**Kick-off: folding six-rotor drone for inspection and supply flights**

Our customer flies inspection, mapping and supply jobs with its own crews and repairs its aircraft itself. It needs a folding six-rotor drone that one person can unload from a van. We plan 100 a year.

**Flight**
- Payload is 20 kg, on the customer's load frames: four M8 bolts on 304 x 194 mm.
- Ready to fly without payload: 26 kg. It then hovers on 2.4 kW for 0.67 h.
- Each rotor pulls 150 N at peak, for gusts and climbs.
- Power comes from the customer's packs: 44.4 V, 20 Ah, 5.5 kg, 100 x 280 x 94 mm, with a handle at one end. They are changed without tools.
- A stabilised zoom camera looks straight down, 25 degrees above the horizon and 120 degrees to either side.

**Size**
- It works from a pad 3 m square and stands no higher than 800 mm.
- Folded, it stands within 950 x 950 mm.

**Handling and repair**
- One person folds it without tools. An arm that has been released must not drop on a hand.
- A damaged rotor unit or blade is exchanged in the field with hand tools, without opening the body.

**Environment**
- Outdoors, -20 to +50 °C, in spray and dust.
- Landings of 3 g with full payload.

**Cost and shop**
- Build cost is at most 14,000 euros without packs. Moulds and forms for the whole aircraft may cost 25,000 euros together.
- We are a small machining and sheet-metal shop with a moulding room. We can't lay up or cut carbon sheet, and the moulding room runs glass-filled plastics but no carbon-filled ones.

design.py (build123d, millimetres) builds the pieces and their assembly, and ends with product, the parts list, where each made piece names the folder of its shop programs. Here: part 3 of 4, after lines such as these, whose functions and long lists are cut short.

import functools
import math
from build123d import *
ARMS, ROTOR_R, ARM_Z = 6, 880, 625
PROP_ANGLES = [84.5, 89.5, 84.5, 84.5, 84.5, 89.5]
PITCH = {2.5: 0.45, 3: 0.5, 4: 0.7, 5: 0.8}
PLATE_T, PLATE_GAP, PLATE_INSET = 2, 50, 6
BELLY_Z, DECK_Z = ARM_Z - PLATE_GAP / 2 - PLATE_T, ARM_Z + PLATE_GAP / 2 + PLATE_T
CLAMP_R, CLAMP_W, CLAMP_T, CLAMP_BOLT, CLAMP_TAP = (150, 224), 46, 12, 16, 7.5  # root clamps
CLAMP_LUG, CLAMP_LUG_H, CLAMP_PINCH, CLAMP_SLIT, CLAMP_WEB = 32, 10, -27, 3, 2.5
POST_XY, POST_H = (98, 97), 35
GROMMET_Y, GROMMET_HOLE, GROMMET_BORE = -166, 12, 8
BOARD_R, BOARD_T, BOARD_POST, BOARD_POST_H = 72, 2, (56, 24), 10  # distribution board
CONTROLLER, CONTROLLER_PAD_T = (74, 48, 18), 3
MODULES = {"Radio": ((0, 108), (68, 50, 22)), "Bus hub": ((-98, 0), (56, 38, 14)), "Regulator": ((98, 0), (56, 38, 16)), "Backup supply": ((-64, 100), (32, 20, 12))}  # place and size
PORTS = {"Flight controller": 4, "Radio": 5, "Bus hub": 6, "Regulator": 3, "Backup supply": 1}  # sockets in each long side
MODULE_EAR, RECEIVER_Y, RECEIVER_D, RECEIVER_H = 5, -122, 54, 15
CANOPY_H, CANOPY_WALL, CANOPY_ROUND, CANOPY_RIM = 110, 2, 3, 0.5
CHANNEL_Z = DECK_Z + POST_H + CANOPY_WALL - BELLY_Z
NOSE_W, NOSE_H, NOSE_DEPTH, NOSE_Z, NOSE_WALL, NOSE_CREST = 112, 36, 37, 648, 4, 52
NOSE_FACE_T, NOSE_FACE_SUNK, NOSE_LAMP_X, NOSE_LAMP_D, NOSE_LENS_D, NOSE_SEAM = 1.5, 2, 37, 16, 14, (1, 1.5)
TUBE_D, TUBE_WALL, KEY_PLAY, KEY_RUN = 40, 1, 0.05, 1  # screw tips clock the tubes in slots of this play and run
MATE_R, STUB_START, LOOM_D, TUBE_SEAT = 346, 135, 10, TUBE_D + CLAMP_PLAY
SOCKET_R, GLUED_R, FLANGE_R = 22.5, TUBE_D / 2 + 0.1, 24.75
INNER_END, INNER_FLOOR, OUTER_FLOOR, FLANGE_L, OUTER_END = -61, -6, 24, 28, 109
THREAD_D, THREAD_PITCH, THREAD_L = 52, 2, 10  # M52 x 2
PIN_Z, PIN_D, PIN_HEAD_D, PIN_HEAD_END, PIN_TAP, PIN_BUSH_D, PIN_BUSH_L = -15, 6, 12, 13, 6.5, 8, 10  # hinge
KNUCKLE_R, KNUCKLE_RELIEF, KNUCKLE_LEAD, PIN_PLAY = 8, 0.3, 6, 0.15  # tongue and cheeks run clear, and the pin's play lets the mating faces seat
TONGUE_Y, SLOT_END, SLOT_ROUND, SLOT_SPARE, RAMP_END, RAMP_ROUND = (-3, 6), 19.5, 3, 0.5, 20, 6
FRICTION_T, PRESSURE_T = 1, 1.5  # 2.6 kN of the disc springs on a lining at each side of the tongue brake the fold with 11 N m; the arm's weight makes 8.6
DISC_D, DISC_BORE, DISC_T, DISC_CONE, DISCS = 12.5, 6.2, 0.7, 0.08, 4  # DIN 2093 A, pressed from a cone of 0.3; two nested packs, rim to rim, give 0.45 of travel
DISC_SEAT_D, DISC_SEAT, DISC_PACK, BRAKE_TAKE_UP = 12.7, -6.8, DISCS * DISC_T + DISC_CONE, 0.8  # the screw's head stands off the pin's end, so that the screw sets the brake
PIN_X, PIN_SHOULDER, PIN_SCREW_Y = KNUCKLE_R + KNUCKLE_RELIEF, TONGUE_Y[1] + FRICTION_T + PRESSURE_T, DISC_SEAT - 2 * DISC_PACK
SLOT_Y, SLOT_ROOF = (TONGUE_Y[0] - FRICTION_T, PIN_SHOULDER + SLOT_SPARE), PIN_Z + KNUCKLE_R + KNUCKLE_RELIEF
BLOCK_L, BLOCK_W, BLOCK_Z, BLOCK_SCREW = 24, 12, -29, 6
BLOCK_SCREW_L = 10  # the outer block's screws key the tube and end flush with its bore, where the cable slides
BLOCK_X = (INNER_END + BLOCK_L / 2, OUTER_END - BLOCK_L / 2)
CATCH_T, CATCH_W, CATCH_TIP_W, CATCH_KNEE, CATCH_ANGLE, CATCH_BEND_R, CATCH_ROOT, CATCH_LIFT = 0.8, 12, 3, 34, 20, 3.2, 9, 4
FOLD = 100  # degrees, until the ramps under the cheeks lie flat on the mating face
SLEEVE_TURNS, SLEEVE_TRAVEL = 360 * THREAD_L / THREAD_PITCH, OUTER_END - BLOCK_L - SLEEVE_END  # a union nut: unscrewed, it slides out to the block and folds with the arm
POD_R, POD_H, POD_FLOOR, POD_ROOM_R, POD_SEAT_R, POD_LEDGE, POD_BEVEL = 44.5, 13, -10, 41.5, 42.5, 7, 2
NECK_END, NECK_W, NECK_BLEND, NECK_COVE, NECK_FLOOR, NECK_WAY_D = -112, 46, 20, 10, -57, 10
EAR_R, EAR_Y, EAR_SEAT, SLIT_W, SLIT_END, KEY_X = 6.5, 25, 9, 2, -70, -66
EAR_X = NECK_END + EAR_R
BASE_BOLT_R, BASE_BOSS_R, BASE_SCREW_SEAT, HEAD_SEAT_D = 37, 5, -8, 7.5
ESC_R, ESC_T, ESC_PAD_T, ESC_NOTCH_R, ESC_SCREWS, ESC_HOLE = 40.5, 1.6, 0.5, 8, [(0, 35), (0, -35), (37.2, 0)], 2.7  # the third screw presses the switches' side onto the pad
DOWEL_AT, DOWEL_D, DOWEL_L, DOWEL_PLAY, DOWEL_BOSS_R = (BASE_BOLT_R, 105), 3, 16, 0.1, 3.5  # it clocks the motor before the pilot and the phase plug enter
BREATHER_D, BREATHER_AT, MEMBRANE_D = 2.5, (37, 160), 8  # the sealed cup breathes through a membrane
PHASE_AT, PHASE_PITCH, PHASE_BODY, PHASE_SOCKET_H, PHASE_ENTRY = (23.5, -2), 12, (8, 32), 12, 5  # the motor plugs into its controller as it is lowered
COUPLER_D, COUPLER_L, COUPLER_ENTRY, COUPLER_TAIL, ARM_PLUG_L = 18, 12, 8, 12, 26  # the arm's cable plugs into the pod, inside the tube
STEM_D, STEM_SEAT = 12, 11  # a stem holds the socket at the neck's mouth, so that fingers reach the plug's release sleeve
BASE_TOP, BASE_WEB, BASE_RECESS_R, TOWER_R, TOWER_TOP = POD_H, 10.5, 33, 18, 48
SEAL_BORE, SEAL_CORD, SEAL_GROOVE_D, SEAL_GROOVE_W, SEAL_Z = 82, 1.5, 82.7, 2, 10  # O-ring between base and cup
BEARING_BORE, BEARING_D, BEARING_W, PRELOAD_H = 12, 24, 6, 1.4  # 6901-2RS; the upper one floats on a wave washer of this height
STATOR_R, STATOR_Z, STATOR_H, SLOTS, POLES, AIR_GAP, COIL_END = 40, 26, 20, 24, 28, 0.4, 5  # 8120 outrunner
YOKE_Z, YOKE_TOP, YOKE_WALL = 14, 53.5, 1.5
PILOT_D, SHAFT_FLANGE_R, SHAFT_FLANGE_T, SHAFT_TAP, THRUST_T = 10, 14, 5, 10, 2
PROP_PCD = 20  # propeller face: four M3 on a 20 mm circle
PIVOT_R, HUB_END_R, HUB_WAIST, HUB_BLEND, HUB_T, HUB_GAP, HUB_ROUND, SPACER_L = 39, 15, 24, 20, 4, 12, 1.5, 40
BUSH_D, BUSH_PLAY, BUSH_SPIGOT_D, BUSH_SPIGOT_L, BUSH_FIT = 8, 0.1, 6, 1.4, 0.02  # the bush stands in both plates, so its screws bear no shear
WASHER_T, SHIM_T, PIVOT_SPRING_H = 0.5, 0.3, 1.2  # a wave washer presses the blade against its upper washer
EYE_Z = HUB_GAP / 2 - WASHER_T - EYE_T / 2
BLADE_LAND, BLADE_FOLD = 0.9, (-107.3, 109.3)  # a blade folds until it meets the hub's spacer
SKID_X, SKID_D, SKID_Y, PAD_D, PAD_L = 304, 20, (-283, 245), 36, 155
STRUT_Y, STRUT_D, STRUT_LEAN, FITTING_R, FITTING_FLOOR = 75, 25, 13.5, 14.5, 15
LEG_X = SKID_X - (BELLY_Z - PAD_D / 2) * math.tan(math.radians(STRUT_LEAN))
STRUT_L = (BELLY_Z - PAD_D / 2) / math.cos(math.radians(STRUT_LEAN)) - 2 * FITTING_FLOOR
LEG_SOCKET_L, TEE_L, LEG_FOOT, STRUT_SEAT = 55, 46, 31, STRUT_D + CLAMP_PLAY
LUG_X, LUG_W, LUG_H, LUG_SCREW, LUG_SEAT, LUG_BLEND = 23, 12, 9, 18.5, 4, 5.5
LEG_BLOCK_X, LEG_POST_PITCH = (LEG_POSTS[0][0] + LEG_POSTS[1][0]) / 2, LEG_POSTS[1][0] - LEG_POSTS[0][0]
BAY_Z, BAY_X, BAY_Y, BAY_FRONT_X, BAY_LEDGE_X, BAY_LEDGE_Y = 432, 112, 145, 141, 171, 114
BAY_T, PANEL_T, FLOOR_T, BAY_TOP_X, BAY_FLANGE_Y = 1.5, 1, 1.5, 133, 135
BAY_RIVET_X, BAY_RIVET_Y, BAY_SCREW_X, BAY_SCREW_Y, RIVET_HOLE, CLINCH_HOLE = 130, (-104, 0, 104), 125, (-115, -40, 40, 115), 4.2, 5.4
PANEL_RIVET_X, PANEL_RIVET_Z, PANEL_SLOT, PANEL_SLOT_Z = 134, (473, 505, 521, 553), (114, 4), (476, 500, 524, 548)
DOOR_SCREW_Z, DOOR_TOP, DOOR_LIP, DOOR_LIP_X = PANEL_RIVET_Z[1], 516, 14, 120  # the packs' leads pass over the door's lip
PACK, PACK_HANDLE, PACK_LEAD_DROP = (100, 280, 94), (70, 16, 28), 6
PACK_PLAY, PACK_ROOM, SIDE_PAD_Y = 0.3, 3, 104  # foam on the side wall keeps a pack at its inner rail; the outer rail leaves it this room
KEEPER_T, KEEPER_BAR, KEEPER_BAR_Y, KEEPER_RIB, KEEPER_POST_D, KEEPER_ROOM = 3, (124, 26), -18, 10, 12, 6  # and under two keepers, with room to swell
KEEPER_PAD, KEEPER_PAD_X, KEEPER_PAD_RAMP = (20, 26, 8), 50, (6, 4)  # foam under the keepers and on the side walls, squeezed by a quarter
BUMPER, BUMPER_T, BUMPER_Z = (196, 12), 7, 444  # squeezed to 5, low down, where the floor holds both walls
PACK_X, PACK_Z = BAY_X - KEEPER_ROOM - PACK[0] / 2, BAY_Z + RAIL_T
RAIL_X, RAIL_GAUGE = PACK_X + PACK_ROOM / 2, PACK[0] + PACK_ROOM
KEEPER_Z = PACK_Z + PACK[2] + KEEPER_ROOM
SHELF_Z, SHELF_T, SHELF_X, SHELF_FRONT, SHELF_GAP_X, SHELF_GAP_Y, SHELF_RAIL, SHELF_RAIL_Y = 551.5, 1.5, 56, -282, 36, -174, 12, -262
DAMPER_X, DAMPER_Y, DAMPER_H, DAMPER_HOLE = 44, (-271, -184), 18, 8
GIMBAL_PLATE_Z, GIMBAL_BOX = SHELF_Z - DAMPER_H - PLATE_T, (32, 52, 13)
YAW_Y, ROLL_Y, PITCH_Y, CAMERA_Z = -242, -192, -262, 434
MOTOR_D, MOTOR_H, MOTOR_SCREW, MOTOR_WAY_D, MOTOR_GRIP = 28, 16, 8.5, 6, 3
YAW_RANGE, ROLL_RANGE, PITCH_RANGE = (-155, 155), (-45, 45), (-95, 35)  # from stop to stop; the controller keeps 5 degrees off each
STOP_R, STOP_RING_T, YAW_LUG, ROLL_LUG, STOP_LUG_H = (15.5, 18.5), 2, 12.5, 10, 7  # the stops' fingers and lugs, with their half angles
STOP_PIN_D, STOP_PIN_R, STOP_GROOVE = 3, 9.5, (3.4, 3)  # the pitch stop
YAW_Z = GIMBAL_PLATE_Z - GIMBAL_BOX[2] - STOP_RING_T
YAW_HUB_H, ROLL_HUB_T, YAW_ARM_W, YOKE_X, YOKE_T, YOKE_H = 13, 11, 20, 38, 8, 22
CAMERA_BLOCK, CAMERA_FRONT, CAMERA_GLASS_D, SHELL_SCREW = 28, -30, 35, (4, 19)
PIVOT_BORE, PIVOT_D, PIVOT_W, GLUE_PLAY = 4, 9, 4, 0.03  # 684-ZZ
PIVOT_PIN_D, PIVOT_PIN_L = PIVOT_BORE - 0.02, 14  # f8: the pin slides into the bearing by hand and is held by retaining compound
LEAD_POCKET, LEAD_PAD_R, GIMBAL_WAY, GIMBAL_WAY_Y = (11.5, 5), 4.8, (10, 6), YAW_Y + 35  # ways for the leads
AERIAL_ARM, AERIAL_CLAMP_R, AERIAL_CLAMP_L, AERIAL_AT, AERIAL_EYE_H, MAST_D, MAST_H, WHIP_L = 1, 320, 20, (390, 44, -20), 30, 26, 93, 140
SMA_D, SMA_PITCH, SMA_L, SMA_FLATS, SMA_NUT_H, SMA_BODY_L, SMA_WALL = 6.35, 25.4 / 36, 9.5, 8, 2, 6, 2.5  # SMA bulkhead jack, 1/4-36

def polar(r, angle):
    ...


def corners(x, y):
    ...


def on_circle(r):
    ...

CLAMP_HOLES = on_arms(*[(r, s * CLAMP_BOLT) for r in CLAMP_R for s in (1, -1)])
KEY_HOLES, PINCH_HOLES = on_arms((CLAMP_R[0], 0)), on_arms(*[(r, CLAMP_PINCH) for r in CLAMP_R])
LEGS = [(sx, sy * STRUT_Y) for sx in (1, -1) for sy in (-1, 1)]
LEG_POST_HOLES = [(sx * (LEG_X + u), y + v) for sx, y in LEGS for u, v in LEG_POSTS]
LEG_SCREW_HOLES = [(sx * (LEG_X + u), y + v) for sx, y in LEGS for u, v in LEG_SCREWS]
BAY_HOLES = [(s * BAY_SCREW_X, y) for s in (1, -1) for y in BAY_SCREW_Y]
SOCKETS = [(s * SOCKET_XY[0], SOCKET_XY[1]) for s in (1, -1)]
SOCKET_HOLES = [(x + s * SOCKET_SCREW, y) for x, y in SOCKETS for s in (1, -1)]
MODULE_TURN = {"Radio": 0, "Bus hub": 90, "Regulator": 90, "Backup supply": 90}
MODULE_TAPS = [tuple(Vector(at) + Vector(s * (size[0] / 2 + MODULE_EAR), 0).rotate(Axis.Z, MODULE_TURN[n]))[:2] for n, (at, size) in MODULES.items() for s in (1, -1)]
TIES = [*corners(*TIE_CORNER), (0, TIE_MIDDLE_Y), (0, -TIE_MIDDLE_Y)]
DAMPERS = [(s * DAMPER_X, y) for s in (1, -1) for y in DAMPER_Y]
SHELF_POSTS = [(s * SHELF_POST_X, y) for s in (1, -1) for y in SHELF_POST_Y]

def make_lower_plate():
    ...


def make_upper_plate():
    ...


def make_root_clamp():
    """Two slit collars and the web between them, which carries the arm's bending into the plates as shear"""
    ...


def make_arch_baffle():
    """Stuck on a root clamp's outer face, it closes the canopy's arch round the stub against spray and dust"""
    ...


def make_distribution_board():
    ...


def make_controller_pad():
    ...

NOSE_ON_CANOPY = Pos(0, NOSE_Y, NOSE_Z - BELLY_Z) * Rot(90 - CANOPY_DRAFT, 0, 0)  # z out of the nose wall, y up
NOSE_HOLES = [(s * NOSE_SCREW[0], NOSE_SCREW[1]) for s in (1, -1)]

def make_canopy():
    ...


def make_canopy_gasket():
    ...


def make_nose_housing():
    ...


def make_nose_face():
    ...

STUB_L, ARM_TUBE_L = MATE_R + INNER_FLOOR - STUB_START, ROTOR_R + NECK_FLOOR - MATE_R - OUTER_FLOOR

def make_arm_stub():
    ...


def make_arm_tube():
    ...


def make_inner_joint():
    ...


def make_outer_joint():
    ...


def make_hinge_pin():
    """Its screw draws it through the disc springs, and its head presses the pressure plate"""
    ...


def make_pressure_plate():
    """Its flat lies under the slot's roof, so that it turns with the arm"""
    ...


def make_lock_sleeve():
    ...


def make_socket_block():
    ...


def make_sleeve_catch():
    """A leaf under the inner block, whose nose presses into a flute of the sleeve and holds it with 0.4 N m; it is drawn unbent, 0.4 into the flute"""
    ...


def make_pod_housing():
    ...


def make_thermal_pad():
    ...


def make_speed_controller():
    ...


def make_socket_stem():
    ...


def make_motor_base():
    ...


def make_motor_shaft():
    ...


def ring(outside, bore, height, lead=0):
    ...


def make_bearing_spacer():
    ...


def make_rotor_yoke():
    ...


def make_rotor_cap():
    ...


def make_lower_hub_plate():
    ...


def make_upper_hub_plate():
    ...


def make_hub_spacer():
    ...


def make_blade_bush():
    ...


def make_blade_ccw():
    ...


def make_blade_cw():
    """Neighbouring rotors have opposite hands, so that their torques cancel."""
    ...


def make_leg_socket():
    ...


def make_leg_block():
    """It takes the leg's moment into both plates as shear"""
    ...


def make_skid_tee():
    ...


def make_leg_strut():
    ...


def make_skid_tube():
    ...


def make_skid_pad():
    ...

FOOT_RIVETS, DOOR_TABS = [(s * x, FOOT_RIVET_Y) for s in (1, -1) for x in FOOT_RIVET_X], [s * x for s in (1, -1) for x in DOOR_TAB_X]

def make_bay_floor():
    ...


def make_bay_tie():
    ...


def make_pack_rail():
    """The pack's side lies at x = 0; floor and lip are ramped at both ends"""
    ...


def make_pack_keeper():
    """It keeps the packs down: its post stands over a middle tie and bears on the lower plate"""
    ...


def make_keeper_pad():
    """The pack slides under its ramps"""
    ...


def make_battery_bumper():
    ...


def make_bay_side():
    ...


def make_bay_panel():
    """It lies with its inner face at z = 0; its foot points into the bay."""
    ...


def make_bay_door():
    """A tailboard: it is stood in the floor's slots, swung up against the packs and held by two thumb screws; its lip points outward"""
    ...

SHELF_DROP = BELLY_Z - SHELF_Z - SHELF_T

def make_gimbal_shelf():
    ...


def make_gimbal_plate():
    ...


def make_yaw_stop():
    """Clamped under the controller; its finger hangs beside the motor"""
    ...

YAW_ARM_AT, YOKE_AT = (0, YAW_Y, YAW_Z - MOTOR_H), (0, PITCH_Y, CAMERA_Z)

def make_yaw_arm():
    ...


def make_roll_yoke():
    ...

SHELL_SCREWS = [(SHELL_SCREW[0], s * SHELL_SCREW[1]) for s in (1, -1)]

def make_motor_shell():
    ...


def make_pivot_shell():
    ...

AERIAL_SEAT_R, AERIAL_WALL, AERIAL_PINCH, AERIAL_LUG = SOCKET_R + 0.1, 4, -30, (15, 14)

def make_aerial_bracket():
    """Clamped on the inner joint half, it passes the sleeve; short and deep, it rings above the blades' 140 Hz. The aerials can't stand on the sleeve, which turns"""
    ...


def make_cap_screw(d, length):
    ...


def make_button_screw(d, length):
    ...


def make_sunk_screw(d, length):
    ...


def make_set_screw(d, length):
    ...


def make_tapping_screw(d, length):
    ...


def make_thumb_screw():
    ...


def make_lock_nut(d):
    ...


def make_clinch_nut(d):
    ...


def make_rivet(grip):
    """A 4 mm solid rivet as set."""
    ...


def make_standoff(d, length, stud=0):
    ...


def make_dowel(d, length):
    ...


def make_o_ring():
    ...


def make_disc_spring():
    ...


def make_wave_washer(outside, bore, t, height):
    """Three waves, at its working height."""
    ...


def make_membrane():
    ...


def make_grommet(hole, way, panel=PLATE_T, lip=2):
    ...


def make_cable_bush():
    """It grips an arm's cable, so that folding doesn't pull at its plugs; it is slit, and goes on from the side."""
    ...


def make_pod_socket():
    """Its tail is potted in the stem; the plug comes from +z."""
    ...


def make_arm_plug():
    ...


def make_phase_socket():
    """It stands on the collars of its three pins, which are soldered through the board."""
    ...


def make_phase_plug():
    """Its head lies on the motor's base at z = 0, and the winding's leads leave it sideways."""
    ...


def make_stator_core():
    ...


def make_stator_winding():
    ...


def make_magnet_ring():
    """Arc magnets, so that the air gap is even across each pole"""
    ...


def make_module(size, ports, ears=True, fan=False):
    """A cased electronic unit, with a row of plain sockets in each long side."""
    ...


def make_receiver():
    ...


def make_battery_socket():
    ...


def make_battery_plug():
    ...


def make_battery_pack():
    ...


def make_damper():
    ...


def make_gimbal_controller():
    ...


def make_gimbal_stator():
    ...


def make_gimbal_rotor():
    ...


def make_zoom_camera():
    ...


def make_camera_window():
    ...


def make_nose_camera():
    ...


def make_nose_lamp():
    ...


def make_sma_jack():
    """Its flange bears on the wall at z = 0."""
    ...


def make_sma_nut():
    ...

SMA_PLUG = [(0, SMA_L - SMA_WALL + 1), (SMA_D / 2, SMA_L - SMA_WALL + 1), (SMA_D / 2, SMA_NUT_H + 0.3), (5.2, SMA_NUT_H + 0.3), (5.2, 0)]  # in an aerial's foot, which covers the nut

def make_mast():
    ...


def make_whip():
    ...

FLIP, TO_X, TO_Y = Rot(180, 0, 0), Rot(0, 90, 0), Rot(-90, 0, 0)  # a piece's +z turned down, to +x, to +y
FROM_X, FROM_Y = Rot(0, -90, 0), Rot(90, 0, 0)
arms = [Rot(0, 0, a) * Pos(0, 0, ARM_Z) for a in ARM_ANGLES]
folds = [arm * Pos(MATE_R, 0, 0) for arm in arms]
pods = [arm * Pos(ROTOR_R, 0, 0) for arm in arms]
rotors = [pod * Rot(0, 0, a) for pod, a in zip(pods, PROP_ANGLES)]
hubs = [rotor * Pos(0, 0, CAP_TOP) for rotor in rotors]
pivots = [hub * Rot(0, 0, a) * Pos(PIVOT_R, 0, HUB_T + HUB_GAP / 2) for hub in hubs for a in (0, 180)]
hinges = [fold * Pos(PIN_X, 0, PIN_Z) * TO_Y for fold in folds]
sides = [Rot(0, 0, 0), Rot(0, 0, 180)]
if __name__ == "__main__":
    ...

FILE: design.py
    legs = [Pos(0, y, 0) * sides[sx < 0] * Pos(LEG_X, 0, BELLY_Z) * Rot(0, -STRUT_LEAN, 0) * FLIP for sx, y in LEGS]
    tees = [Pos(0, y, 0) * sides[sx < 0] * Pos(SKID_X, 0, PAD_D / 2) * Rot(0, -STRUT_LEAN, 0) for sx, y in LEGS]
    nose = Pos(0, 0, BELLY_Z) * NOSE_ON_CANOPY
    nose_face = nose * Pos(0, 0, NOSE_DEPTH - NOSE_FACE_SUNK - NOSE_FACE_T)
    aerial = arms[AERIAL_ARM] * Pos(AERIAL_CLAMP_R, 0, 0)
    aerial_ends = [arms[AERIAL_ARM] * Pos(AERIAL_AT) * end for end in (Pos(), Pos(0, 0, -AERIAL_EYE_H) * FLIP)]
    camera = Pos(YOKE_AT)
    gimbal_motors = [Pos(0, YAW_Y, YAW_Z) * FLIP, Pos(0, ROLL_Y, CAMERA_Z) * FROM_Y, camera * Pos(YOKE_X, 0, 0) * FROM_X]
    gimbal_rotors = [motor * Rot(0, 0, a) for motor, a in zip(gimbal_motors, (0, 90, 0))]
    pair = [Pos(MOTOR_SCREW, 0, 0), Pos(-MOTOR_SCREW, 0, 0)]
    door_holes = [(s * PANEL_RIVET_X, DOOR_SCREW_Z) for s in (1, -1)]
    keepers = [Pos(x, y, KEEPER_Z) for x, y in TIES[4:]]
    FLOOR_Z, BOARD_Z, ESC_Z = BELLY_Z + PLATE_T, BELLY_Z + PLATE_T + BOARD_POST_H, POD_FLOOR + ESC_PAD_T
    units = {"Flight controller": (Pos(0, 0, DECK_Z + CONTROLLER_PAD_T), CONTROLLER), **{n: (Pos(*xy, DECK_Z) * Rot(0, 0, MODULE_TURN[n]), size) for n, (xy, size) in MODULES.items()}}

    def unit(name, **more):
        place, size = units[name]
        return place * make_module(size, PORTS[name], **more)

    def at(points, z):
        return [Pos(x, y, z) for x, y in points]

    def each(places, *offsets):
        return [place * offset for place in places for offset in offsets]

    def placed(piece, places):
        return [place * piece for place in places]

    assembly = Compound(children=[
        Pos(0, 0, BELLY_Z) * make_lower_plate(),  # Lower plate-1
        Pos(0, 0, DECK_Z - PLATE_T) * make_upper_plate(),  # Upper plate-1
        *placed(make_root_clamp(), each(arms, Pos(sum(CLAMP_R) / 2, 0, 0))),  # Root clamp
        *placed(make_arch_baffle(), each(arms, Pos(CLAMP_R[1] + CLAMP_T / 2, 0, 0) * Plane.YZ.location)),  # Arch baffle
        *placed(make_button_screw(4, 8), each(at(CLAMP_HOLES + corners(*POST_XY), BELLY_Z), FLIP)),  # Belly screw with thread lock
        *placed(make_button_screw(4, 10), each(at(KEY_HOLES, BELLY_Z), FLIP)),  # Root key screw with thread lock
        *placed(make_cap_screw(4, 20), at(PINCH_HOLES, ARM_Z + CLAMP_LUG_H)),  # Root clamp screw with thread lock
        *placed(make_standoff(4, PLATE_GAP), at(corners(*POST_XY), FLOOR_Z)),  # Standoff
        *placed(make_leg_block(), at([(sx * (LEG_X + LEG_BLOCK_X), y) for sx, y in LEGS], ARM_Z)),  # Leg block
        *placed(make_cap_screw(4, 60), at(LEG_POST_HOLES, DECK_Z)),  # Leg screw with thread lock
        *placed(make_button_screw(4, 8), at(LEG_SCREW_HOLES + BAY_HOLES, FLOOR_Z) + at(CLAMP_HOLES, DECK_Z)),  # Frame screw with thread lock
        *placed(make_standoff(4, POST_H, 8), at(corners(*POST_XY), DECK_Z)),  # Canopy post
        Pos(0, GROMMET_Y, BELLY_Z) * make_grommet(GROMMET_HOLE, GROMMET_BORE),  # Grommet-1
        *placed(make_standoff(3, BOARD_POST_H), at(corners(*BOARD_POST), FLOOR_Z)),  # Board post
        Pos(0, 0, BOARD_Z) * make_distribution_board(),  # Distribution board-1
        *placed(make_battery_socket(), at(SOCKETS, FLOOR_Z)),  # Battery socket
        *placed(make_battery_plug(), at(SOCKETS, FLOOR_Z - 12)),  # Battery plug
        *placed(make_button_screw(3, 6), at(corners(*BOARD_POST), BOARD_Z + BOARD_T) + each(at(corners(*BOARD_POST), BELLY_Z), FLIP)),  # Board screw with thread lock
        *placed(make_cap_screw(3, 10), at(SOCKET_HOLES, FLOOR_Z + 2)),  # Socket screw
        *placed(make_lock_nut(3), each(at(SOCKET_HOLES, BELLY_Z), FLIP)),  # Belly nut
        *placed(make_cap_screw(2, 4), at(MODULE_TAPS, DECK_Z + 2)),  # Module screw with thread lock
        Pos(0, 0, DECK_Z) * make_controller_pad(),  # Damping pad-1
        unit("Flight controller", ears=False),  # Flight controller-1
        unit("Radio", fan=True),  # Radio-1
        unit("Bus hub"),  # Bus hub-1
        unit("Regulator"),  # Regulator-1
        unit("Backup supply"),  # Backup supply-1
        Pos(0, RECEIVER_Y, DECK_Z) * make_receiver(),  # Satellite receiver-1
        Pos(0, 0, DECK_Z) * make_canopy_gasket(),  # Canopy gasket-1
        Pos(0, 0, BELLY_Z) * make_canopy(),  # Canopy-1
        *placed(make_button_screw(4, 8), at(corners(*POST_XY), BELLY_Z + CHANNEL_Z)),  # Canopy screw with nylon patch
        nose * make_nose_housing(),  # Nose housing-1
        nose_face * make_nose_face(),  # Nose face-1
        nose_face * make_nose_camera(),  # Nose camera-1
        *placed(make_nose_lamp(), each([nose_face], Pos(NOSE_LAMP_X, 0, 0), Pos(-NOSE_LAMP_X, 0, 0))),  # Nose lamp
        *placed(make_tapping_screw(2.9, 9.5), [nose * p * FLIP for p in at(NOSE_HOLES, -CANOPY_WALL)]),  # Nose screw

        *placed(make_arm_stub(), each(arms, Pos(STUB_START, 0, 0))),  # Arm stub
        *placed(make_cable_bush(), each(arms, Pos(STUB_START, 0, 0) * TO_X)),  # Stub cable bush
        *placed(make_inner_joint(), folds),  # Inner joint half
        *placed(make_outer_joint(), folds),  # Outer joint half
        *placed(make_lock_sleeve(), folds),  # Lock sleeve
        *placed(ring(PIN_BUSH_D, PIN_D, PIN_BUSH_L), each(hinges, Pos(0, 0, (sum(TONGUE_Y) - PIN_BUSH_L) / 2))),  # Hinge bush
        *placed(make_hinge_pin(), hinges),  # Hinge pin
        *placed(ring(2 * KNUCKLE_R, PIN_BUSH_D + 0.1, FRICTION_T), each(hinges, Pos(0, 0, SLOT_Y[0]), Pos(0, 0, TONGUE_Y[1]))),  # Hinge friction washer
        *placed(make_pressure_plate(), each(hinges, Pos(0, 0, PIN_SHOULDER - PRESSURE_T))),  # Hinge pressure plate
        *placed(make_disc_spring(), each(hinges, *[Pos(0, 0, DISC_SEAT - DISC_PACK + i * DISC_T) for i in reversed(range(DISCS))],
                                         *[Pos(0, 0, DISC_SEAT - DISC_PACK - i * DISC_T) * FLIP for i in range(DISCS)])),  # Hinge disc spring
        *placed(make_button_screw(4, 6), each(hinges, Pos(0, 0, PIN_SCREW_Y) * FLIP)),  # Hinge screw with thread lock
        *placed(make_socket_block(), each(folds, *[Pos(x, 0, 0) for x in BLOCK_X])),  # Socket block
        *placed(make_sleeve_catch(), each(folds, Pos(BLOCK_X[0], 0, BLOCK_Z))),  # Sleeve catch
        *placed(make_cap_screw(3, 12), each(folds, *[Pos(BLOCK_X[0] + s * BLOCK_SCREW, 0, BLOCK_Z - CATCH_T) * FLIP for s in (1, -1)])),  # Catch screw with thread lock
        *placed(make_cap_screw(3, BLOCK_SCREW_L), each(folds, *[Pos(BLOCK_X[1] + s * BLOCK_SCREW, 0, BLOCK_Z) * FLIP for s in (1, -1)])),  # Block screw with thread lock
        *placed(make_arm_tube(), each(folds, Pos(OUTER_FLOOR, 0, 0))),  # Arm tube

        *placed(make_pod_housing(), pods),  # Pod housing
        *placed(make_socket_stem(), each(pods, Pos(NECK_FLOOR + STEM_SEAT, 0, 0) * FROM_X)),  # Socket stem
        *placed(make_pod_socket(), each(pods, Pos(NECK_END + COUPLER_L, 0, 0) * FROM_X)),  # Pod socket
        *placed(make_arm_plug(), each(pods, Pos(NECK_END, 0, 0) * FROM_X)),  # Arm plug
        *placed(make_membrane(), each(pods, Pos(*polar(*BREATHER_AT), POD_FLOOR))),  # Breather membrane
        *placed(make_cap_screw(4, 20), each(pods, *at([(EAR_X, EAR_Y), (EAR_X, -EAR_Y)], EAR_SEAT))),  # Pod clamp screw with thread lock
        *placed(make_set_screw(3, 4), each(pods, Pos(KEY_X, 0, -SOCKET_R) * FLIP)),  # Pod key screw with thread lock
        *placed(make_thermal_pad(), each(pods, Pos(0, 0, POD_FLOOR))),  # Thermal pad
        *placed(make_speed_controller(), each(pods, Pos(0, 0, ESC_Z))),  # Speed controller
        *placed(make_button_screw(2.5, 5), each(pods, *at(ESC_SCREWS, ESC_Z + ESC_T))),  # Controller screw with thread lock
        *placed(make_motor_base(), pods),  # Motor base
        *placed(make_dowel(DOWEL_D, DOWEL_L), each(pods, Pos(*polar(*DOWEL_AT), BASE_TOP - DOWEL_L))),  # Motor dowel
        *placed(make_cap_screw(4, 20), each(pods, *each(at(on_circle(BASE_BOLT_R), BASE_SCREW_SEAT), FLIP))),  # Motor screw with thread lock
        *placed(make_o_ring(), each(pods, Pos(0, 0, SEAL_Z))),  # Base O-ring
        *placed(make_phase_socket(), each(pods, Pos(*PHASE_AT, ESC_Z + ESC_T))),  # Phase socket
        *placed(make_phase_plug(), each(pods, Pos(*PHASE_AT, BASE_TOP))),  # Phase plug
        *placed(make_stator_core(), pods),  # Stator core
        *placed(make_stator_winding(), pods),  # Stator winding
        *placed(ring(BEARING_D, 16, BEARING_W), each(pods, Pos(0, 0, BASE_WEB), Pos(0, 0, TOWER_TOP - BEARING_W))),  # Motor bearing outer ring
        *placed(ring(15.8, BEARING_BORE, BEARING_W), each(pods, Pos(0, 0, BASE_WEB), Pos(0, 0, TOWER_TOP - BEARING_W))),  # Motor bearing inner ring
        *placed(make_wave_washer(BEARING_D - 0.4, BEARING_D - 3.8, 0.3, PRELOAD_H), each(pods, Pos(0, 0, TOWER_TOP - BEARING_W - PRELOAD_H))),  # Bearing wave washer
        *placed(make_bearing_spacer(), each(pods, Pos(0, 0, BASE_WEB + BEARING_W))),  # Bearing spacer
        *placed(make_motor_shaft(), rotors),  # Motor shaft
        *placed(ring(15, 5.3, THRUST_T), each(pods, Pos(0, 0, BASE_WEB - THRUST_T))),  # Thrust washer
        *placed(make_button_screw(5, 10), each(pods, Pos(0, 0, BASE_WEB - THRUST_T) * FLIP)),  # Shaft screw with thread lock
        *placed(make_rotor_cap(), rotors),  # Rotor cap
        *placed(make_rotor_yoke(), each(rotors, Pos(0, 0, YOKE_Z))),  # Rotor yoke
        *placed(make_magnet_ring(), rotors),  # Magnet ring
        *placed(make_lower_hub_plate(), hubs),  # Lower hub plate
        *placed(make_hub_spacer(), each(hubs, Pos(0, 0, HUB_T + HUB_GAP / 2))),  # Hub spacer
        *placed(make_upper_hub_plate(), each(hubs, Pos(0, 0, HUB_T + HUB_GAP))),  # Upper hub plate
        *placed(make_sunk_screw(3, 30), each(hubs, *at(on_circle(PROP_PCD / 2), 2 * HUB_T + HUB_GAP))),  # Hub screw with thread lock
        *placed(make_blade_bush(), pivots),  # Blade bush
        *placed(make_wave_washer(14, BUSH_D, 0.3, PIVOT_SPRING_H), each(pivots, Pos(0, 0, -HUB_GAP / 2))),  # Blade wave washer
        *placed(ring(14, BUSH_D, SHIM_T), each(pivots, Pos(0, 0, PIVOT_SPRING_H - HUB_GAP / 2))),  # Blade shim
        *placed(ring(16, 8.4, WASHER_T), each(pivots, Pos(0, 0, HUB_GAP / 2 - WASHER_T))),  # Blade friction washer
        *placed(make_sunk_screw(4, 8), each(pivots, Pos(0, 0, -HUB_GAP / 2 - HUB_T) * FLIP, Pos(0, 0, HUB_GAP / 2 + HUB_T))),  # Pivot screw with thread lock
        *placed(make_blade_ccw(), [p * Pos(0, 0, EYE_Z) for i, p in enumerate(pivots) if i // 2 % 2 == 0]),  # Propeller blade CCW
        *placed(make_blade_cw(), [p * Pos(0, 0, EYE_Z) for i, p in enumerate(pivots) if i // 2 % 2 == 1]),  # Propeller blade CW

        *placed(make_leg_socket(), legs),  # Leg socket
        *placed(make_leg_strut(), each(legs, Pos(0, 0, FITTING_FLOOR))),  # Leg strut
        *placed(make_skid_tee(), tees),  # Skid tee
        *placed(make_cap_screw(3, 10), each(legs, Pos(LUG_SCREW, LUG_SEAT, LEG_SOCKET_L - LUG_H / 2) * TO_Y) + each(tees, Pos(LUG_SCREW, LUG_SEAT, TEE_L - LUG_H / 2) * TO_Y)),  # Pinch screw with thread lock
        *placed(make_skid_tube(), [Pos(s * SKID_X, 0, PAD_D / 2) * Rot(0, -s * STRUT_LEAN, 0) for s in (1, -1)]),  # Skid tube
        *placed(make_button_screw(3, 35), each(tees, Pos(FITTING_R, 0, 0) * TO_X)),  # Skid screw
        *placed(make_lock_nut(3), each(tees, Pos(-FITTING_R, 0, 0) * FROM_X)),  # Skid nut
        *placed(make_skid_pad(), [Pos(s * SKID_X, y, PAD_D / 2) * TO_Y for s in (1, -1) for y in (SKID_Y[0], SKID_Y[1] - PAD_L)]),  # Skid pad

        Pos(0, 0, BAY_Z - FLOOR_T) * make_bay_floor(),  # Bay floor-1
        *placed(make_bay_side(), sides),  # Bay side
        Pos(0, -BAY_Y, 0) * FROM_Y * make_bay_panel(),  # Bay panel-1
        sides[1] * Pos(0, -BAY_Y, 0) * FROM_Y * make_bay_door(),  # Bay door-1
        *placed(make_rivet(BAY_T + FLOOR_T), [Pos(s * BAY_RIVET_X, y, BAY_Z - FLOOR_T) * FLIP for s in (1, -1) for y in BAY_RIVET_Y]),  # Floor rivet
        *placed(make_rivet(BAY_T + PANEL_T), [Pos(s * PANEL_RIVET_X, -BAY_Y - PANEL_T, z) * FROM_Y for s in (1, -1) for z in PANEL_RIVET_Z]
                + each(at(FOOT_RIVETS, BAY_Z - FLOOR_T), FLIP)),  # Panel rivet
        *placed(make_clinch_nut(4), each(at(BAY_HOLES, BELLY_Z - BAY_T), FLIP)),  # Bay clinch nut
        *placed(make_clinch_nut(3), [Pos(x, BAY_Y - BAY_T, z) * FROM_Y for x, z in door_holes]),  # Door clinch nut
        *placed(make_thumb_screw(), [Pos(x, BAY_Y + PANEL_T, z) * TO_Y for x, z in door_holes]),  # Door thumb screw
        *placed(make_bay_tie(), at(TIES, BAY_Z)),  # Bay tie
        *placed(make_button_screw(4, 10), each(at(TIES, BAY_Z - FLOOR_T), FLIP) + at(TIES, FLOOR_Z)),  # Tie screw with thread lock
        *placed(make_pack_rail(), [Pos(s * RAIL_X, 0, BAY_Z) * side * Pos(RAIL_GAUGE / 2, 0, 0) for s in (1, -1) for side in sides]),  # Pack rail
        *placed(make_pack_keeper(), keepers),  # Pack keeper
        *placed(make_keeper_pad(), each(keepers, *[Pos(s * KEEPER_PAD_X - KEEPER_PAD[0] / 2, KEEPER_BAR_Y, 0) * Plane.YZ.location for s in (1, -1)])
                + each(sides, *[Pos(BAY_X, s * SIDE_PAD_Y, PACK_Z + (PACK[2] - KEEPER_PAD[0]) / 2) * Rot(0, 0, -90) for s in (1, -1)])),  # Keeper pad
        *placed(make_battery_bumper(), each(sides, Pos(0, -BAY_Y, BUMPER_Z) * TO_Y)),  # Battery bumper
        *placed(make_battery_pack(), [Pos(s * PACK_X, 0, PACK_Z) for s in (1, -1)]),  # Battery pack

        Pos(0, 0, SHELF_Z) * make_gimbal_shelf(),  # Gimbal shelf-1
        *placed(make_standoff(4, SHELF_DROP), at(SHELF_POSTS, BELLY_Z - SHELF_DROP)),  # Shelf post
        *placed(make_button_screw(4, 8), at(SHELF_POSTS, FLOOR_Z) + each(at(SHELF_POSTS, SHELF_Z), FLIP)),  # Shelf post screw with thread lock
        *placed(make_damper(), at(DAMPERS, SHELF_Z - DAMPER_H)),  # Damper ball
        Pos(0, 0, GIMBAL_PLATE_Z) * make_gimbal_plate(),  # Gimbal plate-1
        Pos(0, GIMBAL_WAY_Y, GIMBAL_PLATE_Z) * make_grommet(*GIMBAL_WAY),  # Gimbal grommet-1
        Pos(0, YAW_Y, YAW_Z + STOP_RING_T) * make_gimbal_controller(),  # Gimbal controller-1
        Pos(0, YAW_Y, YAW_Z) * make_yaw_stop(),  # Yaw stop-1
        *placed(make_cap_screw(2.5, 20), each([Pos(0, YAW_Y, GIMBAL_PLATE_Z + PLATE_T)], *pair)),  # Gimbal head screw with nylon patch
        *placed(make_gimbal_stator(), gimbal_motors),  # Gimbal motor stator
        *placed(make_gimbal_rotor(), gimbal_rotors),  # Gimbal motor rotor
        *placed(make_cap_screw(2.5, 6), each(each(gimbal_rotors, Pos(0, 0, MOTOR_H + MOTOR_GRIP)) + each(gimbal_motors[1:], Pos(0, 0, -MOTOR_GRIP) * FLIP), *pair)),  # Gimbal screw with thread lock
        Pos(YAW_ARM_AT) * make_yaw_arm(),  # Yaw arm-1
        camera * make_roll_yoke(),  # Roll yoke-1
        camera * make_motor_shell(),  # Camera motor shell-1
        camera * make_pivot_shell(),  # Camera pivot shell-1
        camera * make_zoom_camera(),  # Zoom camera-1
        camera * Pos(0, CAMERA_FRONT + 1.5, 0) * TO_Y * make_camera_window(),  # Camera window-1
        *placed(make_tapping_screw(2.2, 9.5), [camera * Pos(-3, y, z) * FROM_X for y, z in SHELL_SCREWS]),  # Shell screw
        camera * Pos(0.5 - YOKE_X, 0, 0) * TO_X * ring(PIVOT_D, 5.8, PIVOT_W),  # Pitch bearing outer ring-1
        camera * Pos(0.5 - YOKE_X, 0, 0) * TO_X * ring(5.6, PIVOT_BORE, PIVOT_W),  # Pitch bearing inner ring-1
        camera * Pos(-YOKE_X - YOKE_T, 0, 0) * TO_X * make_dowel(PIVOT_PIN_D, PIVOT_PIN_L),  # Pitch pin-1
        camera * Pos(1 - YOKE_X - YOKE_T, 0, STOP_PIN_R) * TO_X * make_dowel(STOP_PIN_D, 10),  # Pitch stop pin-1

        aerial * make_aerial_bracket(),  # Aerial bracket-1
        aerial * Pos(0, AERIAL_PINCH, AERIAL_LUG[1] / 2) * make_button_screw(3, 20),  # Aerial clamp screw-1
        aerial * Pos(0, AERIAL_PINCH, -AERIAL_LUG[1] / 2) * FLIP * make_lock_nut(3),  # Aerial clamp nut-1
        *placed(make_sma_jack(), each(aerial_ends, Pos(0, 0, -SMA_WALL))),  # Aerial jack
        *placed(make_sma_nut(), aerial_ends),  # Aerial jack nut
        aerial_ends[0] * make_mast(),  # Mast aerial-1
        aerial_ends[1] * make_whip(),  # Whip aerial-1
    ])

    def c(name, k=0, n=1):
        """The n copies of a piece that belong to arm, leg or side k."""
        return [f"{name}-{k * n + i + 1}" for i in range(n)]

    def one(name, k=0):
        return f"{name}-{k + 1}"

    def point(place, *p):
        return [round(v, 3) for v in (place * Pos(*p)).position]

    def way(place, *d):
        return [round(v, 6) for v in (place * Pos(*d)).position - place.position]

    def made(name, material, finish, **more):
        return {name: {"folder": name.lower().replace(" ", "_"), "material": material, "finish": finish, **more}}

    def bought(name, what, finish="blackened steel", material=None, grams=None, **more):
        return {name: {"bought": what, "finish": finish, **({"material": material, "grams": grams} if material else {}), **more}}

    def thread(male, d, z0, z1, x=0):
        return {"male": male, "d": d, "pitch": PITCH.get(d, SMA_PITCH), "from": [x, 0, z0], "to": [x, 0, z1]}

    def sleeve_thread(male):
        return [{"male": male, "d": THREAD_D, "pitch": THREAD_PITCH, "from": [-THREAD_L, 0, 0], "to": [0, 0, 0]}]

    AL, HARD_AL, SHEET_AL = "aluminium 6061-T6", "aluminium 7075-T6", "aluminium 5052-H32"
    CARBON, GREY, DARK, BLACK, SILVER, BLUE_BLACK = "#1f1f21 anodised", "#55585a anodised", "#3a3c3d anodised", "#19191a plastic", "#a9a9a9 anodised", "#1d2736 paint"
    MOTOR = "frameless brushless outrunner motor 8120, 120 KV, 24 slots, 28 poles, 3.5 N m, 44.4 V, 80 A peak, sensorless"
    GIMBAL_MOTOR = "brushless gimbal motor 2208 with hollow shaft, bearings and magnetic encoder, 12 V, 0.05 N m"
    PLUG = "anti-spark connector, keyed, 2 poles and 4 signal pins, 150 A, 250 A peak"
    COUPLER = "sealed round push-pull connector, 18 mm, keyed, 2 poles of 40 A, 80 A peak, and 3 signal pins"
    PHASE_PLUG = "blind-mate motor connector, 3 poles at 12 mm, floating contacts, through-hole socket, 50 A, 80 A peak"
    SMA = "SMA bulkhead jack with nut, 50 ohm, on a 1.13 mm coaxial lead"

    def carbon_tube(name, d, length, grams_a_metre, work=""):
        return bought(name, f"roll-wrapped carbon tube {d} x {d - 2 * TUBE_WALL}, cut to {length:.0f}{work}", "#1f1f21 plastic", "carbon fibre and epoxy", round(grams_a_metre * length / 1000, 1))

    pieces = {
        **made("Lower plate", HARD_AL, CARBON), **made("Upper plate", HARD_AL, CARBON), **made("Root clamp", AL, CARBON), **made("Arch baffle", "foam", "black foam"),
        **made("Distribution board", "FR4", "green"), **made("Damping pad", "foam", "black foam"), **made("Canopy gasket", "foam", "black foam"),
        **made("Canopy", "ABS", "#cf3038 paint"), **made("Nose housing", "PA12", "#6f6a6a plastic"), **made("Nose face", SHEET_AL, "#5a4a36 anodised"),
        **made("Hinge pin", "stainless steel 420", "stainless steel"), **made("Hinge pressure plate", "stainless steel 304", "stainless steel"),
        **made("Inner joint half", HARD_AL, GREY, threads=sleeve_thread(True)),
        **made("Outer joint half", HARD_AL, GREY), **made("Lock sleeve", AL, GREY, threads=sleeve_thread(False)), **made("Socket block", AL, GREY),
        **made("Sleeve catch", "stainless spring steel 301", "stainless steel", flexible=True),

        **made("Pod housing", AL, DARK), **made("Socket stem", AL, "aluminium"), **made("Thermal pad", "silicone", "grey rubber"), **made("Speed controller", "FR4", "green"), **made("Motor base", AL, DARK),
        **made("Bearing spacer", "stainless steel 303", "stainless steel"), **made("Motor shaft", "stainless steel 420", "stainless steel"), **made("Rotor cap", AL, GREY),
        **made("Rotor yoke", "mild steel S235", "#3a3c3d paint"), **made("Lower hub plate", HARD_AL, DARK), **made("Hub spacer", AL, "aluminium"), **made("Upper hub plate", HARD_AL, SILVER),
        **made("Blade bush", "stainless steel 303", "stainless steel"),
        **made("Propeller blade CCW", "PA6-GF30", "#4e4e4c plastic"), **made("Propeller blade CW", "PA6-GF30", "#4e4e4c plastic"),
        **made("Leg socket", AL, DARK), **made("Leg block", AL, CARBON), **made("Skid tee", AL, CARBON), **made("Skid pad", "foam", "#3c3c3a foam"),
        **made("Bay floor", HARD_AL, CARBON), **made("Bay side", SHEET_AL, BLUE_BLACK), **made("Bay panel", SHEET_AL, BLUE_BLACK), **made("Bay door", SHEET_AL, BLUE_BLACK),
        **made("Bay tie", AL, CARBON), **made("Pack rail", "PA12", BLACK), **made("Pack keeper", "PA12", BLACK), **made("Keeper pad", "foam", "black foam"), **made("Battery bumper", "foam", "black foam"),
        **made("Gimbal shelf", SHEET_AL, CARBON), **made("Gimbal plate", HARD_AL, CARBON), **made("Yaw arm", "PA12", BLACK), **made("Roll yoke", "PA12", "#343636 plastic"),
        **made("Camera motor shell", "PA12", "#343636 plastic"), **made("Camera pivot shell", "PA12", "#343636 plastic"), **made("Yaw stop", "PA12", BLACK), **made("Aerial bracket", "PA12", "#55585a plastic"),

        **carbon_tube("Arm stub", TUBE_D, STUB_L, 190, ", slotted"), **carbon_tube("Arm tube", TUBE_D, ARM_TUBE_L, 190, ", slotted"),
        **carbon_tube("Leg strut", STRUT_D, STRUT_L, 117), **carbon_tube("Skid tube", SKID_D, SKID_Y[1] - SKID_Y[0], 93, ", drilled"),
        **bought("Root key screw with thread lock", "ISO7380 M4x10"), **bought("Leg screw with thread lock", "ISO4762 M4x60"), **bought("Tie screw with thread lock", "ISO7380 M4x10"),
        **bought("Belly screw with thread lock", "ISO7380 M4x8"), **bought("Frame screw with thread lock", "ISO7380 M4x8"), **bought("Root clamp screw with thread lock", "ISO4762 M4x20"),
        **bought("Board screw with thread lock", "ISO7380 M3x6"), **bought("Socket screw", "ISO4762 M3x10"), **bought("Belly nut", "ISO10511 M3"),
        **bought("Module screw with thread lock", "ISO4762 M2x4"), **bought("Catch screw with thread lock", "ISO4762 M3x12"),
        **bought("Canopy screw with nylon patch", "ISO7380 M4x8", "#b8262e paint"), **bought("Nose screw", "TAPPING 2.9x9.5"),
        **bought("Block screw with thread lock", f"ISO4762 M3x{BLOCK_SCREW_L}"), **bought("Pod clamp screw with thread lock", "ISO4762 M4x20"), **bought("Pod key screw with thread lock", "ISO4026 M3x4"),
        **bought("Controller screw with thread lock", "ISO7380 M2.5x5"), **bought("Motor screw with thread lock", "ISO4762 M4x20"), **bought("Shaft screw with thread lock", "ISO7380 M5x10"),
        **bought("Hub screw with thread lock", "ISO10642 M3x30", "stainless steel"), **bought("Pivot screw with thread lock", "ISO10642 M4x8", "stainless steel"),
        **bought("Pinch screw with thread lock", "ISO4762 M3x10"), **bought("Skid screw", "ISO7380 M3x35"), **bought("Skid nut", "ISO10511 M3"),
        **bought("Bay clinch nut", "CLINCH M4", "zinc steel"), **bought("Door clinch nut", "CLINCH M3", "zinc steel"),
        **bought("Gimbal head screw with nylon patch", "ISO4762 M2.5x20"), **bought("Gimbal screw with thread lock", "ISO4762 M2.5x6"), **bought("Shell screw", "TAPPING 2.2x9.5"),
        **bought("Aerial clamp screw", "ISO7380 M3x20"), **bought("Aerial clamp nut", "ISO10511 M3"), **bought("Hinge screw with thread lock", "ISO7380 M4x6"),
        **bought("Motor dowel", "ISO2338 3x16", "stainless steel"), **bought("Pitch stop pin", "ISO2338 3x10", "stainless steel"), **bought("Base O-ring", "ORING 82x1.5", "black rubber"),
        **bought("Pitch pin", f"ground shaft {PIVOT_BORE} f8 x {PIVOT_PIN_L}, chamfered, stainless", "stainless steel", "stainless steel 303", 1.4),
        **bought("Motor bearing outer ring", "BEARING 6901", "steel"), **bought("Motor bearing inner ring", "BEARING 6901", "steel"),  # with contact seals, 2RS
        **bought("Pitch bearing outer ring", "BEARING 684", "steel"), **bought("Pitch bearing inner ring", "BEARING 684", "steel"),
        **bought("Standoff", "hexagon standoff M4 x 50, female-female, aluminium", "red paint", "aluminium", 5, threads=[thread(False, 4, 0, 10), thread(False, 4, PLATE_GAP, PLATE_GAP - 10)]),
        **bought("Canopy post", "male-female hexagon standoff M4 x 35 + 8, aluminium", "red paint", "aluminium", 4, threads=[thread(True, 4, 0, -8), thread(False, 4, POST_H, POST_H - 10)]),
        **bought("Shelf post", "hexagon standoff M4 x 45, female-female, aluminium", CARBON, "aluminium", 4.5, threads=[thread(False, 4, 0, 10), thread(False, 4, SHELF_DROP, SHELF_DROP - 10)]),
        **bought("Shelf post screw with thread lock", "ISO7380 M4x8"),
        **bought("Board post", "hexagon standoff M3 x 10, female-female, aluminium", "aluminium", "aluminium", 0.6, threads=[thread(False, 3, 0, BOARD_POST_H)]),
        **bought("Door thumb screw", "knurled thumb screw M3 x 6, with collar and nylon patch, head 12 x 7.5", "blackened steel", "stainless steel 303", 3.5, threads=[thread(True, 3, 0, -6)]),
        **bought("Floor rivet", "RIVET 4x3"), **bought("Panel rivet", "RIVET 4x2.5"),
        **bought("Grommet", "rubber grommet for a 12 mm hole, 12 x 8, 2 mm panel", "black rubber", "rubber", 0.8, flexible=True),
        **bought("Gimbal grommet", "rubber grommet for a 10 mm hole, 10 x 6, 2 mm panel", "black rubber", "rubber", 0.5, flexible=True),
        **bought("Phase socket", PHASE_PLUG, BLACK, "PA6 and brass", 5), **bought("Phase plug", PHASE_PLUG, BLACK, "PA6 and brass", 7),
        **bought("Pod socket", COUPLER, BLACK, "PA6 and brass", 7), **bought("Arm plug", COUPLER, BLACK, "PA6 and brass", 11),
        **bought("Breather membrane", "self-adhesive vent patch 8 mm, IP67, membrane on a polyester backing", "white plastic", "polyester", 0.02),
        **bought("Stub cable bush", "slit tube-end rubber cable bush for a 38 mm bore, grips 10 mm", "black rubber", "EPDM", 6),
        **bought("Hinge bush", "wrapped composite bush 6 x 8 x 10", "tin-plated steel", "mild steel strip with sintered bronze and PTFE lining", 1.6),
        **bought("Hinge friction washer", "friction lining washer 16 x 8.1 x 1, rigid moulded, friction 0.35", "#5a3428 plastic", "phenolic friction lining", 0.3),
        **bought("Hinge disc spring", "disc spring DIN 2093 A, 12.5 x 6.2 x 0.7, 660 N, stainless", "stainless steel", "stainless spring steel 301", 0.51),
        **bought("Bearing wave washer", "wave spring washer for bearing 6901, 23.6 x 20.2 x 0.3, 40 N, free height 2.2", "steel", "spring steel", 0.28, flexible=True),
        **bought("Blade wave washer", "wave spring washer 8 x 14 x 0.3, 100 N, free height 1.6, stainless", "stainless steel", "stainless spring steel 301", 0.25, flexible=True),
        **bought("Blade shim", "shim ring DIN 988 8 x 14 x 0.3, stainless", "stainless steel", "stainless steel 304", 0.25),
        **bought("Thrust washer", "heavy washer DIN 7349 M5, 15 x 2, stainless", "stainless steel", "stainless steel 304", 2.4),
        **bought("Blade friction washer", "ptfe washer M8, 8.4 x 16 x 0.5", BLACK, "ptfe", 0.16),
        **bought("Damper ball", "gimbal damper ball 17 x 18, for 8 mm holes", "#3a3a3e rubber", "silicone", 3),
        **bought("Stator core", MOTOR, "steel", "electrical steel M270-35A", 340), **bought("Stator winding", MOTOR, "copper", "enamelled copper", 150),
        **bought("Magnet ring", MOTOR, "nickel", "neodymium N45SH", 53),
        **bought("Gimbal motor stator", GIMBAL_MOTOR, "#6c6e6c paint", "aluminium and copper", 20, threads=[thread(False, 2.5, 0, 4, s * MOTOR_SCREW) for s in (1, -1)]),
        **bought("Gimbal motor rotor", GIMBAL_MOTOR, "#6c6e6c paint", "aluminium and steel", 18, threads=[thread(False, 2.5, MOTOR_H, MOTOR_H - 4, s * MOTOR_SCREW) for s in (1, -1)]),
        **bought("Gimbal controller", "three-axis gimbal controller with inertial sensor, cased, 12 V 4 W", "#6c6e6c plastic", "ABS", 28),
        **bought("Zoom camera", "block camera, 10 x zoom, with inertial sensor, 12 V 3 W", BLACK, "glass and ABS", 70),
        **bought("Camera window", "optical window 35 x 1.5, coated", "#4a4c4c glass", "glass", 3.6),
        **bought("Nose camera", "pilot's camera 19 x 19 with M12 lens, 12 V 1 W", "#8a8a8a plastic", "glass and ABS", 9),
        **bought("Nose lamp", "LED spot lamp with driver and reflector, 12 V 1.5 W", "#8d7c4a paint", "aluminium", 8),
        **bought("Flight controller", "flight controller with gyros, accelerometers, barometer, arming logic and two supply inputs, 5 V 3 W", DARK, "aluminium", 90),
        **bought("Radio", "data and video radio 2.4 and 5.8 GHz, fan-cooled, 12 V 8 W", BLACK, "aluminium", 95), **bought("Bus hub", "CAN bus hub, 12 ports, 5 V", DARK, "aluminium", 38),
        **bought("Regulator", "power module, 60 V in, three 12 V 2 A outputs and one of 5 V 3 A, each with its own fuse", DARK, "aluminium", 55),
        **bought("Backup supply", "power module with fuse, 60 V in, 5 V 3 A out", DARK, "aluminium", 14),
        **bought("Satellite receiver", "four-constellation GNSS receiver with compass and aerial socket, 5 V 1 W", BLACK, "ABS", 40),
        **bought("Battery socket", PLUG, "yellow plastic", "PA6 and brass", 16), **bought("Battery plug", PLUG, BLACK, "PA6 and brass", 16),
        **bought("Battery pack", "lithium polymer battery 12S, 44.4 V, 20 Ah, 10 C, 15 C peak, cased, with handle, fuse, thermistor and a protection board that reports by CAN", "#24507a plastic", "lithium pouch cells", 5500),
        **bought("Aerial jack", SMA, "gold", "brass", 3, threads=[thread(True, SMA_D, 0, SMA_L)]), **bought("Aerial jack nut", "nut 1/4-36 for an SMA jack, 8 across flats", "gold", "brass", 0.4, threads=[thread(False, SMA_D, 0, SMA_NUT_H)]),
        **bought("Mast aerial", "helical GNSS aerial 26 x 93, SMA plug", "#2b2828 plastic", "ABS", 25, threads=[thread(False, SMA_D, SMA_PLUG[2][1], SMA_PLUG[1][1])]),
        **bought("Whip aerial", "whip aerial 2.4 and 5.8 GHz, 140 long, SMA plug", BLACK, "TPE", 14, threads=[thread(False, SMA_D, SMA_PLUG[2][1], SMA_PLUG[1][1])]),
    }

    def blade(k, i):
        return one("Propeller blade " + ("CW" if k % 2 else "CCW"), k // 2 * 2 + i)

    def put(names, direction=None, travel=40, **more):
        names = [names] if isinstance(names, str) else names
        return {"put": names, **({"from": direction, "travel": travel} if direction else {}), **more}

    def group(name, *steps):
        return {"group": name, "steps": list(steps)}

    ABOVE, BELOW, FRONT, BACK, LEFT, RIGHT = [0, 0, 1], [0, 0, -1], [0, -1, 0], [0, 1, 0], [1, 0, 0], [-1, 0, 0]
    bodies, joins, joints, stops, drives, arm_steps, propeller_steps = {"frame": ["Lower plate-1"]}, [], [], [], [], [], []
    for k in range(ARMS):
        n, out, across = k + 1, way(arms[k], 1, 0, 0), way(arms[k], 0, 1, 0)
        inward, back = way(arms[k], -1, 0, 0), way(arms[k], 0, -1, 0)
        stub, inner, outer, sleeve, tube, pod, base, shaft, cap, yoke, magnets, core, winding, spacer = (one(name, k) for name in (
            "Arm stub", "Inner joint half", "Outer joint half", "Lock sleeve", "Arm tube", "Pod housing", "Motor base", "Motor shaft", "Rotor cap", "Rotor yoke", "Magnet ring",
            "Stator core", "Stator winding", "Hub spacer"))
        blocks, block_screws, washers = c("Socket block", k, 2), c("Block screw with thread lock", k, 2), c("Blade friction washer", k, 2)
        pin, discs, linings, pivot_screws = one("Hinge pin", k), c("Hinge disc spring", k, 2 * DISCS), c("Hinge friction washer", k, 2), c("Pivot screw with thread lock", k, 4)
        outer_rings, inner_rings = c("Motor bearing outer ring", k, 2), c("Motor bearing inner ring", k, 2)
        bodies[f"arm {n}"] = [outer, tube, pod, base, core, winding, blocks[1], *block_screws, *outer_rings, *c("Pod clamp screw with thread lock", k, 2), *c("Motor screw with thread lock", k, 4),
                              *c("Controller screw with thread lock", k, len(ESC_SCREWS)), pin, *discs,
                              *(one(name, k) for name in ("Hinge pressure plate", "Hinge screw with thread lock", "Pod key screw with thread lock", "Socket stem", "Pod socket", "Arm plug", "Breather membrane",
                                                          "Thermal pad", "Motor dowel", "Speed controller", "Phase socket", "Phase plug", "Base O-ring", "Bearing wave washer"))]
        bodies[f"sleeve {n}"] = [sleeve]
        bodies[f"rotor {n}"] = [shaft, cap, yoke, magnets, spacer, *inner_rings, *washers, *c("Hub screw with thread lock", k, 4), *c("Blade bush", k, 2), *pivot_screws, *c("Blade wave washer", k, 2), *c("Blade shim", k, 2),
                                *(one(name, k) for name in ("Bearing spacer", "Thrust washer", "Shaft screw with thread lock", "Lower hub plate", "Upper hub plate"))]
        joins += [[stub, inner, "glue"], [tube, outer, "glue"], [one("Hinge bush", k), inner, "press"], *[[lining, inner, "glue"] for lining in linings], [tube, pod, "clamp"],
                  [core, base, "glue"], [magnets, yoke, "glue"], [yoke, cap, "press"], [shaft, cap, "press"], [outer_rings[0], base, "press"],
                  [stub, one("Root clamp", k), "clamp"], [one("Stub cable bush", k), stub, "press"], [one("Arch baffle", k), one("Root clamp", k), "glue"],
                  [one("Socket stem", k), pod, "glue"], [one("Pod socket", k), one("Socket stem", k), "glue"], [one("Breather membrane", k), pod, "glue"], [one("Motor dowel", k), base, "press"],
                  [one("Phase plug", k), base, "glue"], [one("Phase socket", k), one("Speed controller", k), "solder"],
                  [one("Arm plug", k), one("Pod socket", k), "press"]]  # plugged by hand and held by its latch
        stowed = {f"blade {n}a": 180 - PROP_ANGLES[k], f"blade {n}b": -PROP_ANGLES[k]}
        joints += [{"name": f"fold {n}", "type": "hinge", "on": "frame", "moves": f"arm {n}", "at": point(folds[k], PIN_X, 0, PIN_Z), "axis": across, "range": [0, FOLD],
                    "after": {f"lock {n}.turn": SLEEVE_TURNS, f"lock {n}.slide": SLEEVE_TRAVEL, **stowed}, "holds_by": [sleeve, inner]},
                   {"name": f"lock {n}", "type": "turn-slide", "on": f"arm {n}", "moves": f"sleeve {n}", "at": point(folds[k], 0, 0, 0), "axis": out,
                    "range": {"slide": [0, SLEEVE_TRAVEL], "turn": [0, SLEEVE_TURNS]}, "after": {f"catch {n}": CATCH_LIFT}, "holds_by": [one("Sleeve catch", k), sleeve]},
                   {"name": f"rotor {n}", "type": "hinge", "on": f"arm {n}", "moves": f"rotor {n}", "at": point(pods[k], 0, 0, STATOR_Z), "axis": BELOW if k % 2 else ABOVE}]
        stops += [{"joint": f"fold {n}", "at": at_angle, "between": [outer, inner]} for at_angle in (0, FOLD)]
        stops += [{"joint": f"lock {n}.slide", "at": 0, "between": [sleeve, outer]}, {"joint": f"lock {n}.slide", "at": SLEEVE_TRAVEL, "between": [sleeve, blocks[1]]}]
        # a propeller gives 81 N at 2900 rpm and 2.8 N m, its share at full load, and 150 N at 3900 rpm and 5.3 N m
        drives += [{"joint": f"rotor {n}", "by": [core, magnets], "rated": 3.5, "peak": 6, "speed": 4200 * 6, "brake": False}]
        for i, side in enumerate("ab"):
            name, swing = f"blade {n}{side}", [-a for a in BLADE_FOLD[::-1]] if k % 2 else list(BLADE_FOLD)
            bodies[name] = [blade(k, i)]
            joints += [{"name": name, "type": "hinge", "on": f"rotor {n}", "moves": name, "at": point(pivots[2 * k + i], 0, 0, 0), "axis": ABOVE, "range": swing,
                        "holds_by": [washers[i], blade(k, i)]}]
            stops += [{"joint": name, "at": a, "between": [blade(k, i), spacer]} for a in swing]
        arm_steps += [
            group(f"bell {n}", put(yoke), put(magnets, BELOW), put(cap, ABOVE), put(shaft, BELOW, 70)),
            group(f"motor {n}", put(base), put(one("Motor dowel", k), BELOW), put(one("Base O-ring", k), BELOW), put([outer_rings[0], inner_rings[0]], BELOW), put([one("Bearing spacer", k), one("Bearing wave washer", k)], ABOVE, 50),
                  put([outer_rings[1], inner_rings[1]], ABOVE), put(one("Phase plug", k), ABOVE), put([core, winding], ABOVE, 50), put(f"@bell {n}", ABOVE, 60),
                  put(one("Thrust washer", k), BELOW), put(one("Shaft screw with thread lock", k), BELOW)),
            group(f"controller {n}", put(one("Speed controller", k)), put(one("Phase socket", k), ABOVE)),
            group(f"pod {n}", put(pod), put(one("Socket stem", k), inward, 80), put(one("Pod socket", k), inward, 30), put([one("Breather membrane", k), one("Thermal pad", k)], ABOVE), put(f"@controller {n}", ABOVE),
                  put(c("Controller screw with thread lock", k, len(ESC_SCREWS)), ABOVE), put(f"@motor {n}", ABOVE), put(c("Motor screw with thread lock", k, 4), BELOW), put(one("Arm plug", k), inward, 20)),
            group(f"arm {n}", put(inner), put(one("Hinge bush", k), across), put(stub, inward, 70), put(linings[0], back), put(linings[1], across),
                  put(outer, out), put(one("Hinge pressure plate", k), BELOW), put(pin, across), *[put(disc, back) for disc in discs], put(one("Hinge screw with thread lock", k), back),
                  put(sleeve, out, 130), put(tube, out, 110),
                  *([put("Aerial bracket-1", inward, 280), *[put(one("Aerial jack", i), path=[[0, 0, s * SMA_L], way(arms[k], 30, 0, 0)]) for i, s in enumerate((-1, 1))],
                     put("Aerial jack nut-1", ABOVE), put("Aerial jack nut-2", BELOW), put("Aerial clamp screw-1", ABOVE), put("Aerial clamp nut-1", BELOW)] if k == AERIAL_ARM else []),
                  put(blocks, BELOW), put(one("Sleeve catch", k), BELOW), put(block_screws + c("Catch screw with thread lock", k, 2), BELOW),
                  put(f"@pod {n}", out, 95), put(one("Pod key screw with thread lock", k), BELOW), put(c("Pod clamp screw with thread lock", k, 2), ABOVE)),
            put(one("Arch baffle", k), out, 20), put(f"@arm {n}", out, 120), put(one("Stub cable bush", k), inward, 12)]
        propeller_steps += [
            group(f"propeller {n}", put(one("Lower hub plate", k)), put([spacer, *c("Blade bush", k, 2)], ABOVE), put(pivot_screws[::2], BELOW), put(c("Blade wave washer", k, 2), ABOVE),
                  put(c("Blade shim", k, 2), ABOVE), put([blade(k, 0), blade(k, 1)], ABOVE), put(washers, ABOVE), put(one("Upper hub plate", k), ABOVE), put(pivot_screws[1::2], ABOVE)),
            put(f"@propeller {n}", ABOVE), put(c("Hub screw with thread lock", k, 4), ABOVE)]

    gimbal_screws = c("Gimbal screw with thread lock", 0, 10)
    bodies["yaw"] = ["Yaw arm-1", "Gimbal motor rotor-1", "Gimbal motor stator-2", *gimbal_screws[:2], *gimbal_screws[6:8]]
    bodies["roll"] = ["Roll yoke-1", "Gimbal motor rotor-2", "Gimbal motor stator-3", "Pitch pin-1", "Pitch stop pin-1", "Pitch bearing inner ring-1", *gimbal_screws[2:4], *gimbal_screws[8:]]
    bodies["camera"] = ["Camera motor shell-1", "Camera pivot shell-1", "Zoom camera-1", "Camera window-1", "Gimbal motor rotor-3", "Pitch bearing outer ring-1", *gimbal_screws[4:6], *c("Shell screw", 0, 2)]
    joints += [{"name": "gimbal yaw", "type": "hinge", "on": "frame", "moves": "yaw", "at": [0, YAW_Y, YAW_Z], "axis": ABOVE, "range": list(YAW_RANGE)},
               {"name": "gimbal roll", "type": "hinge", "on": "yaw", "moves": "roll", "at": [0, ROLL_Y, CAMERA_Z], "axis": FRONT, "range": list(ROLL_RANGE)},
               {"name": "gimbal pitch", "type": "hinge", "on": "roll", "moves": "camera", "at": list(YOKE_AT), "axis": RIGHT, "range": list(PITCH_RANGE)}]
    stops += [{"joint": f"gimbal {name}", "at": end, "between": pieces_that_meet} for name, ends, pieces_that_meet in (
        ("yaw", YAW_RANGE, ["Yaw arm-1", "Yaw stop-1"]), ("roll", ROLL_RANGE, ["Roll yoke-1", "Yaw arm-1"]), ("pitch", PITCH_RANGE, ["Camera pivot shell-1", "Pitch stop pin-1"])) for end in ends]
    drives += [{"joint": f"gimbal {name}", "by": [one("Gimbal motor stator", i), one("Gimbal motor rotor", i)], "rated": 0.05, "peak": 0.1, "speed": 90, "brake": False}
               for i, name in enumerate(("yaw", "roll", "pitch"))]
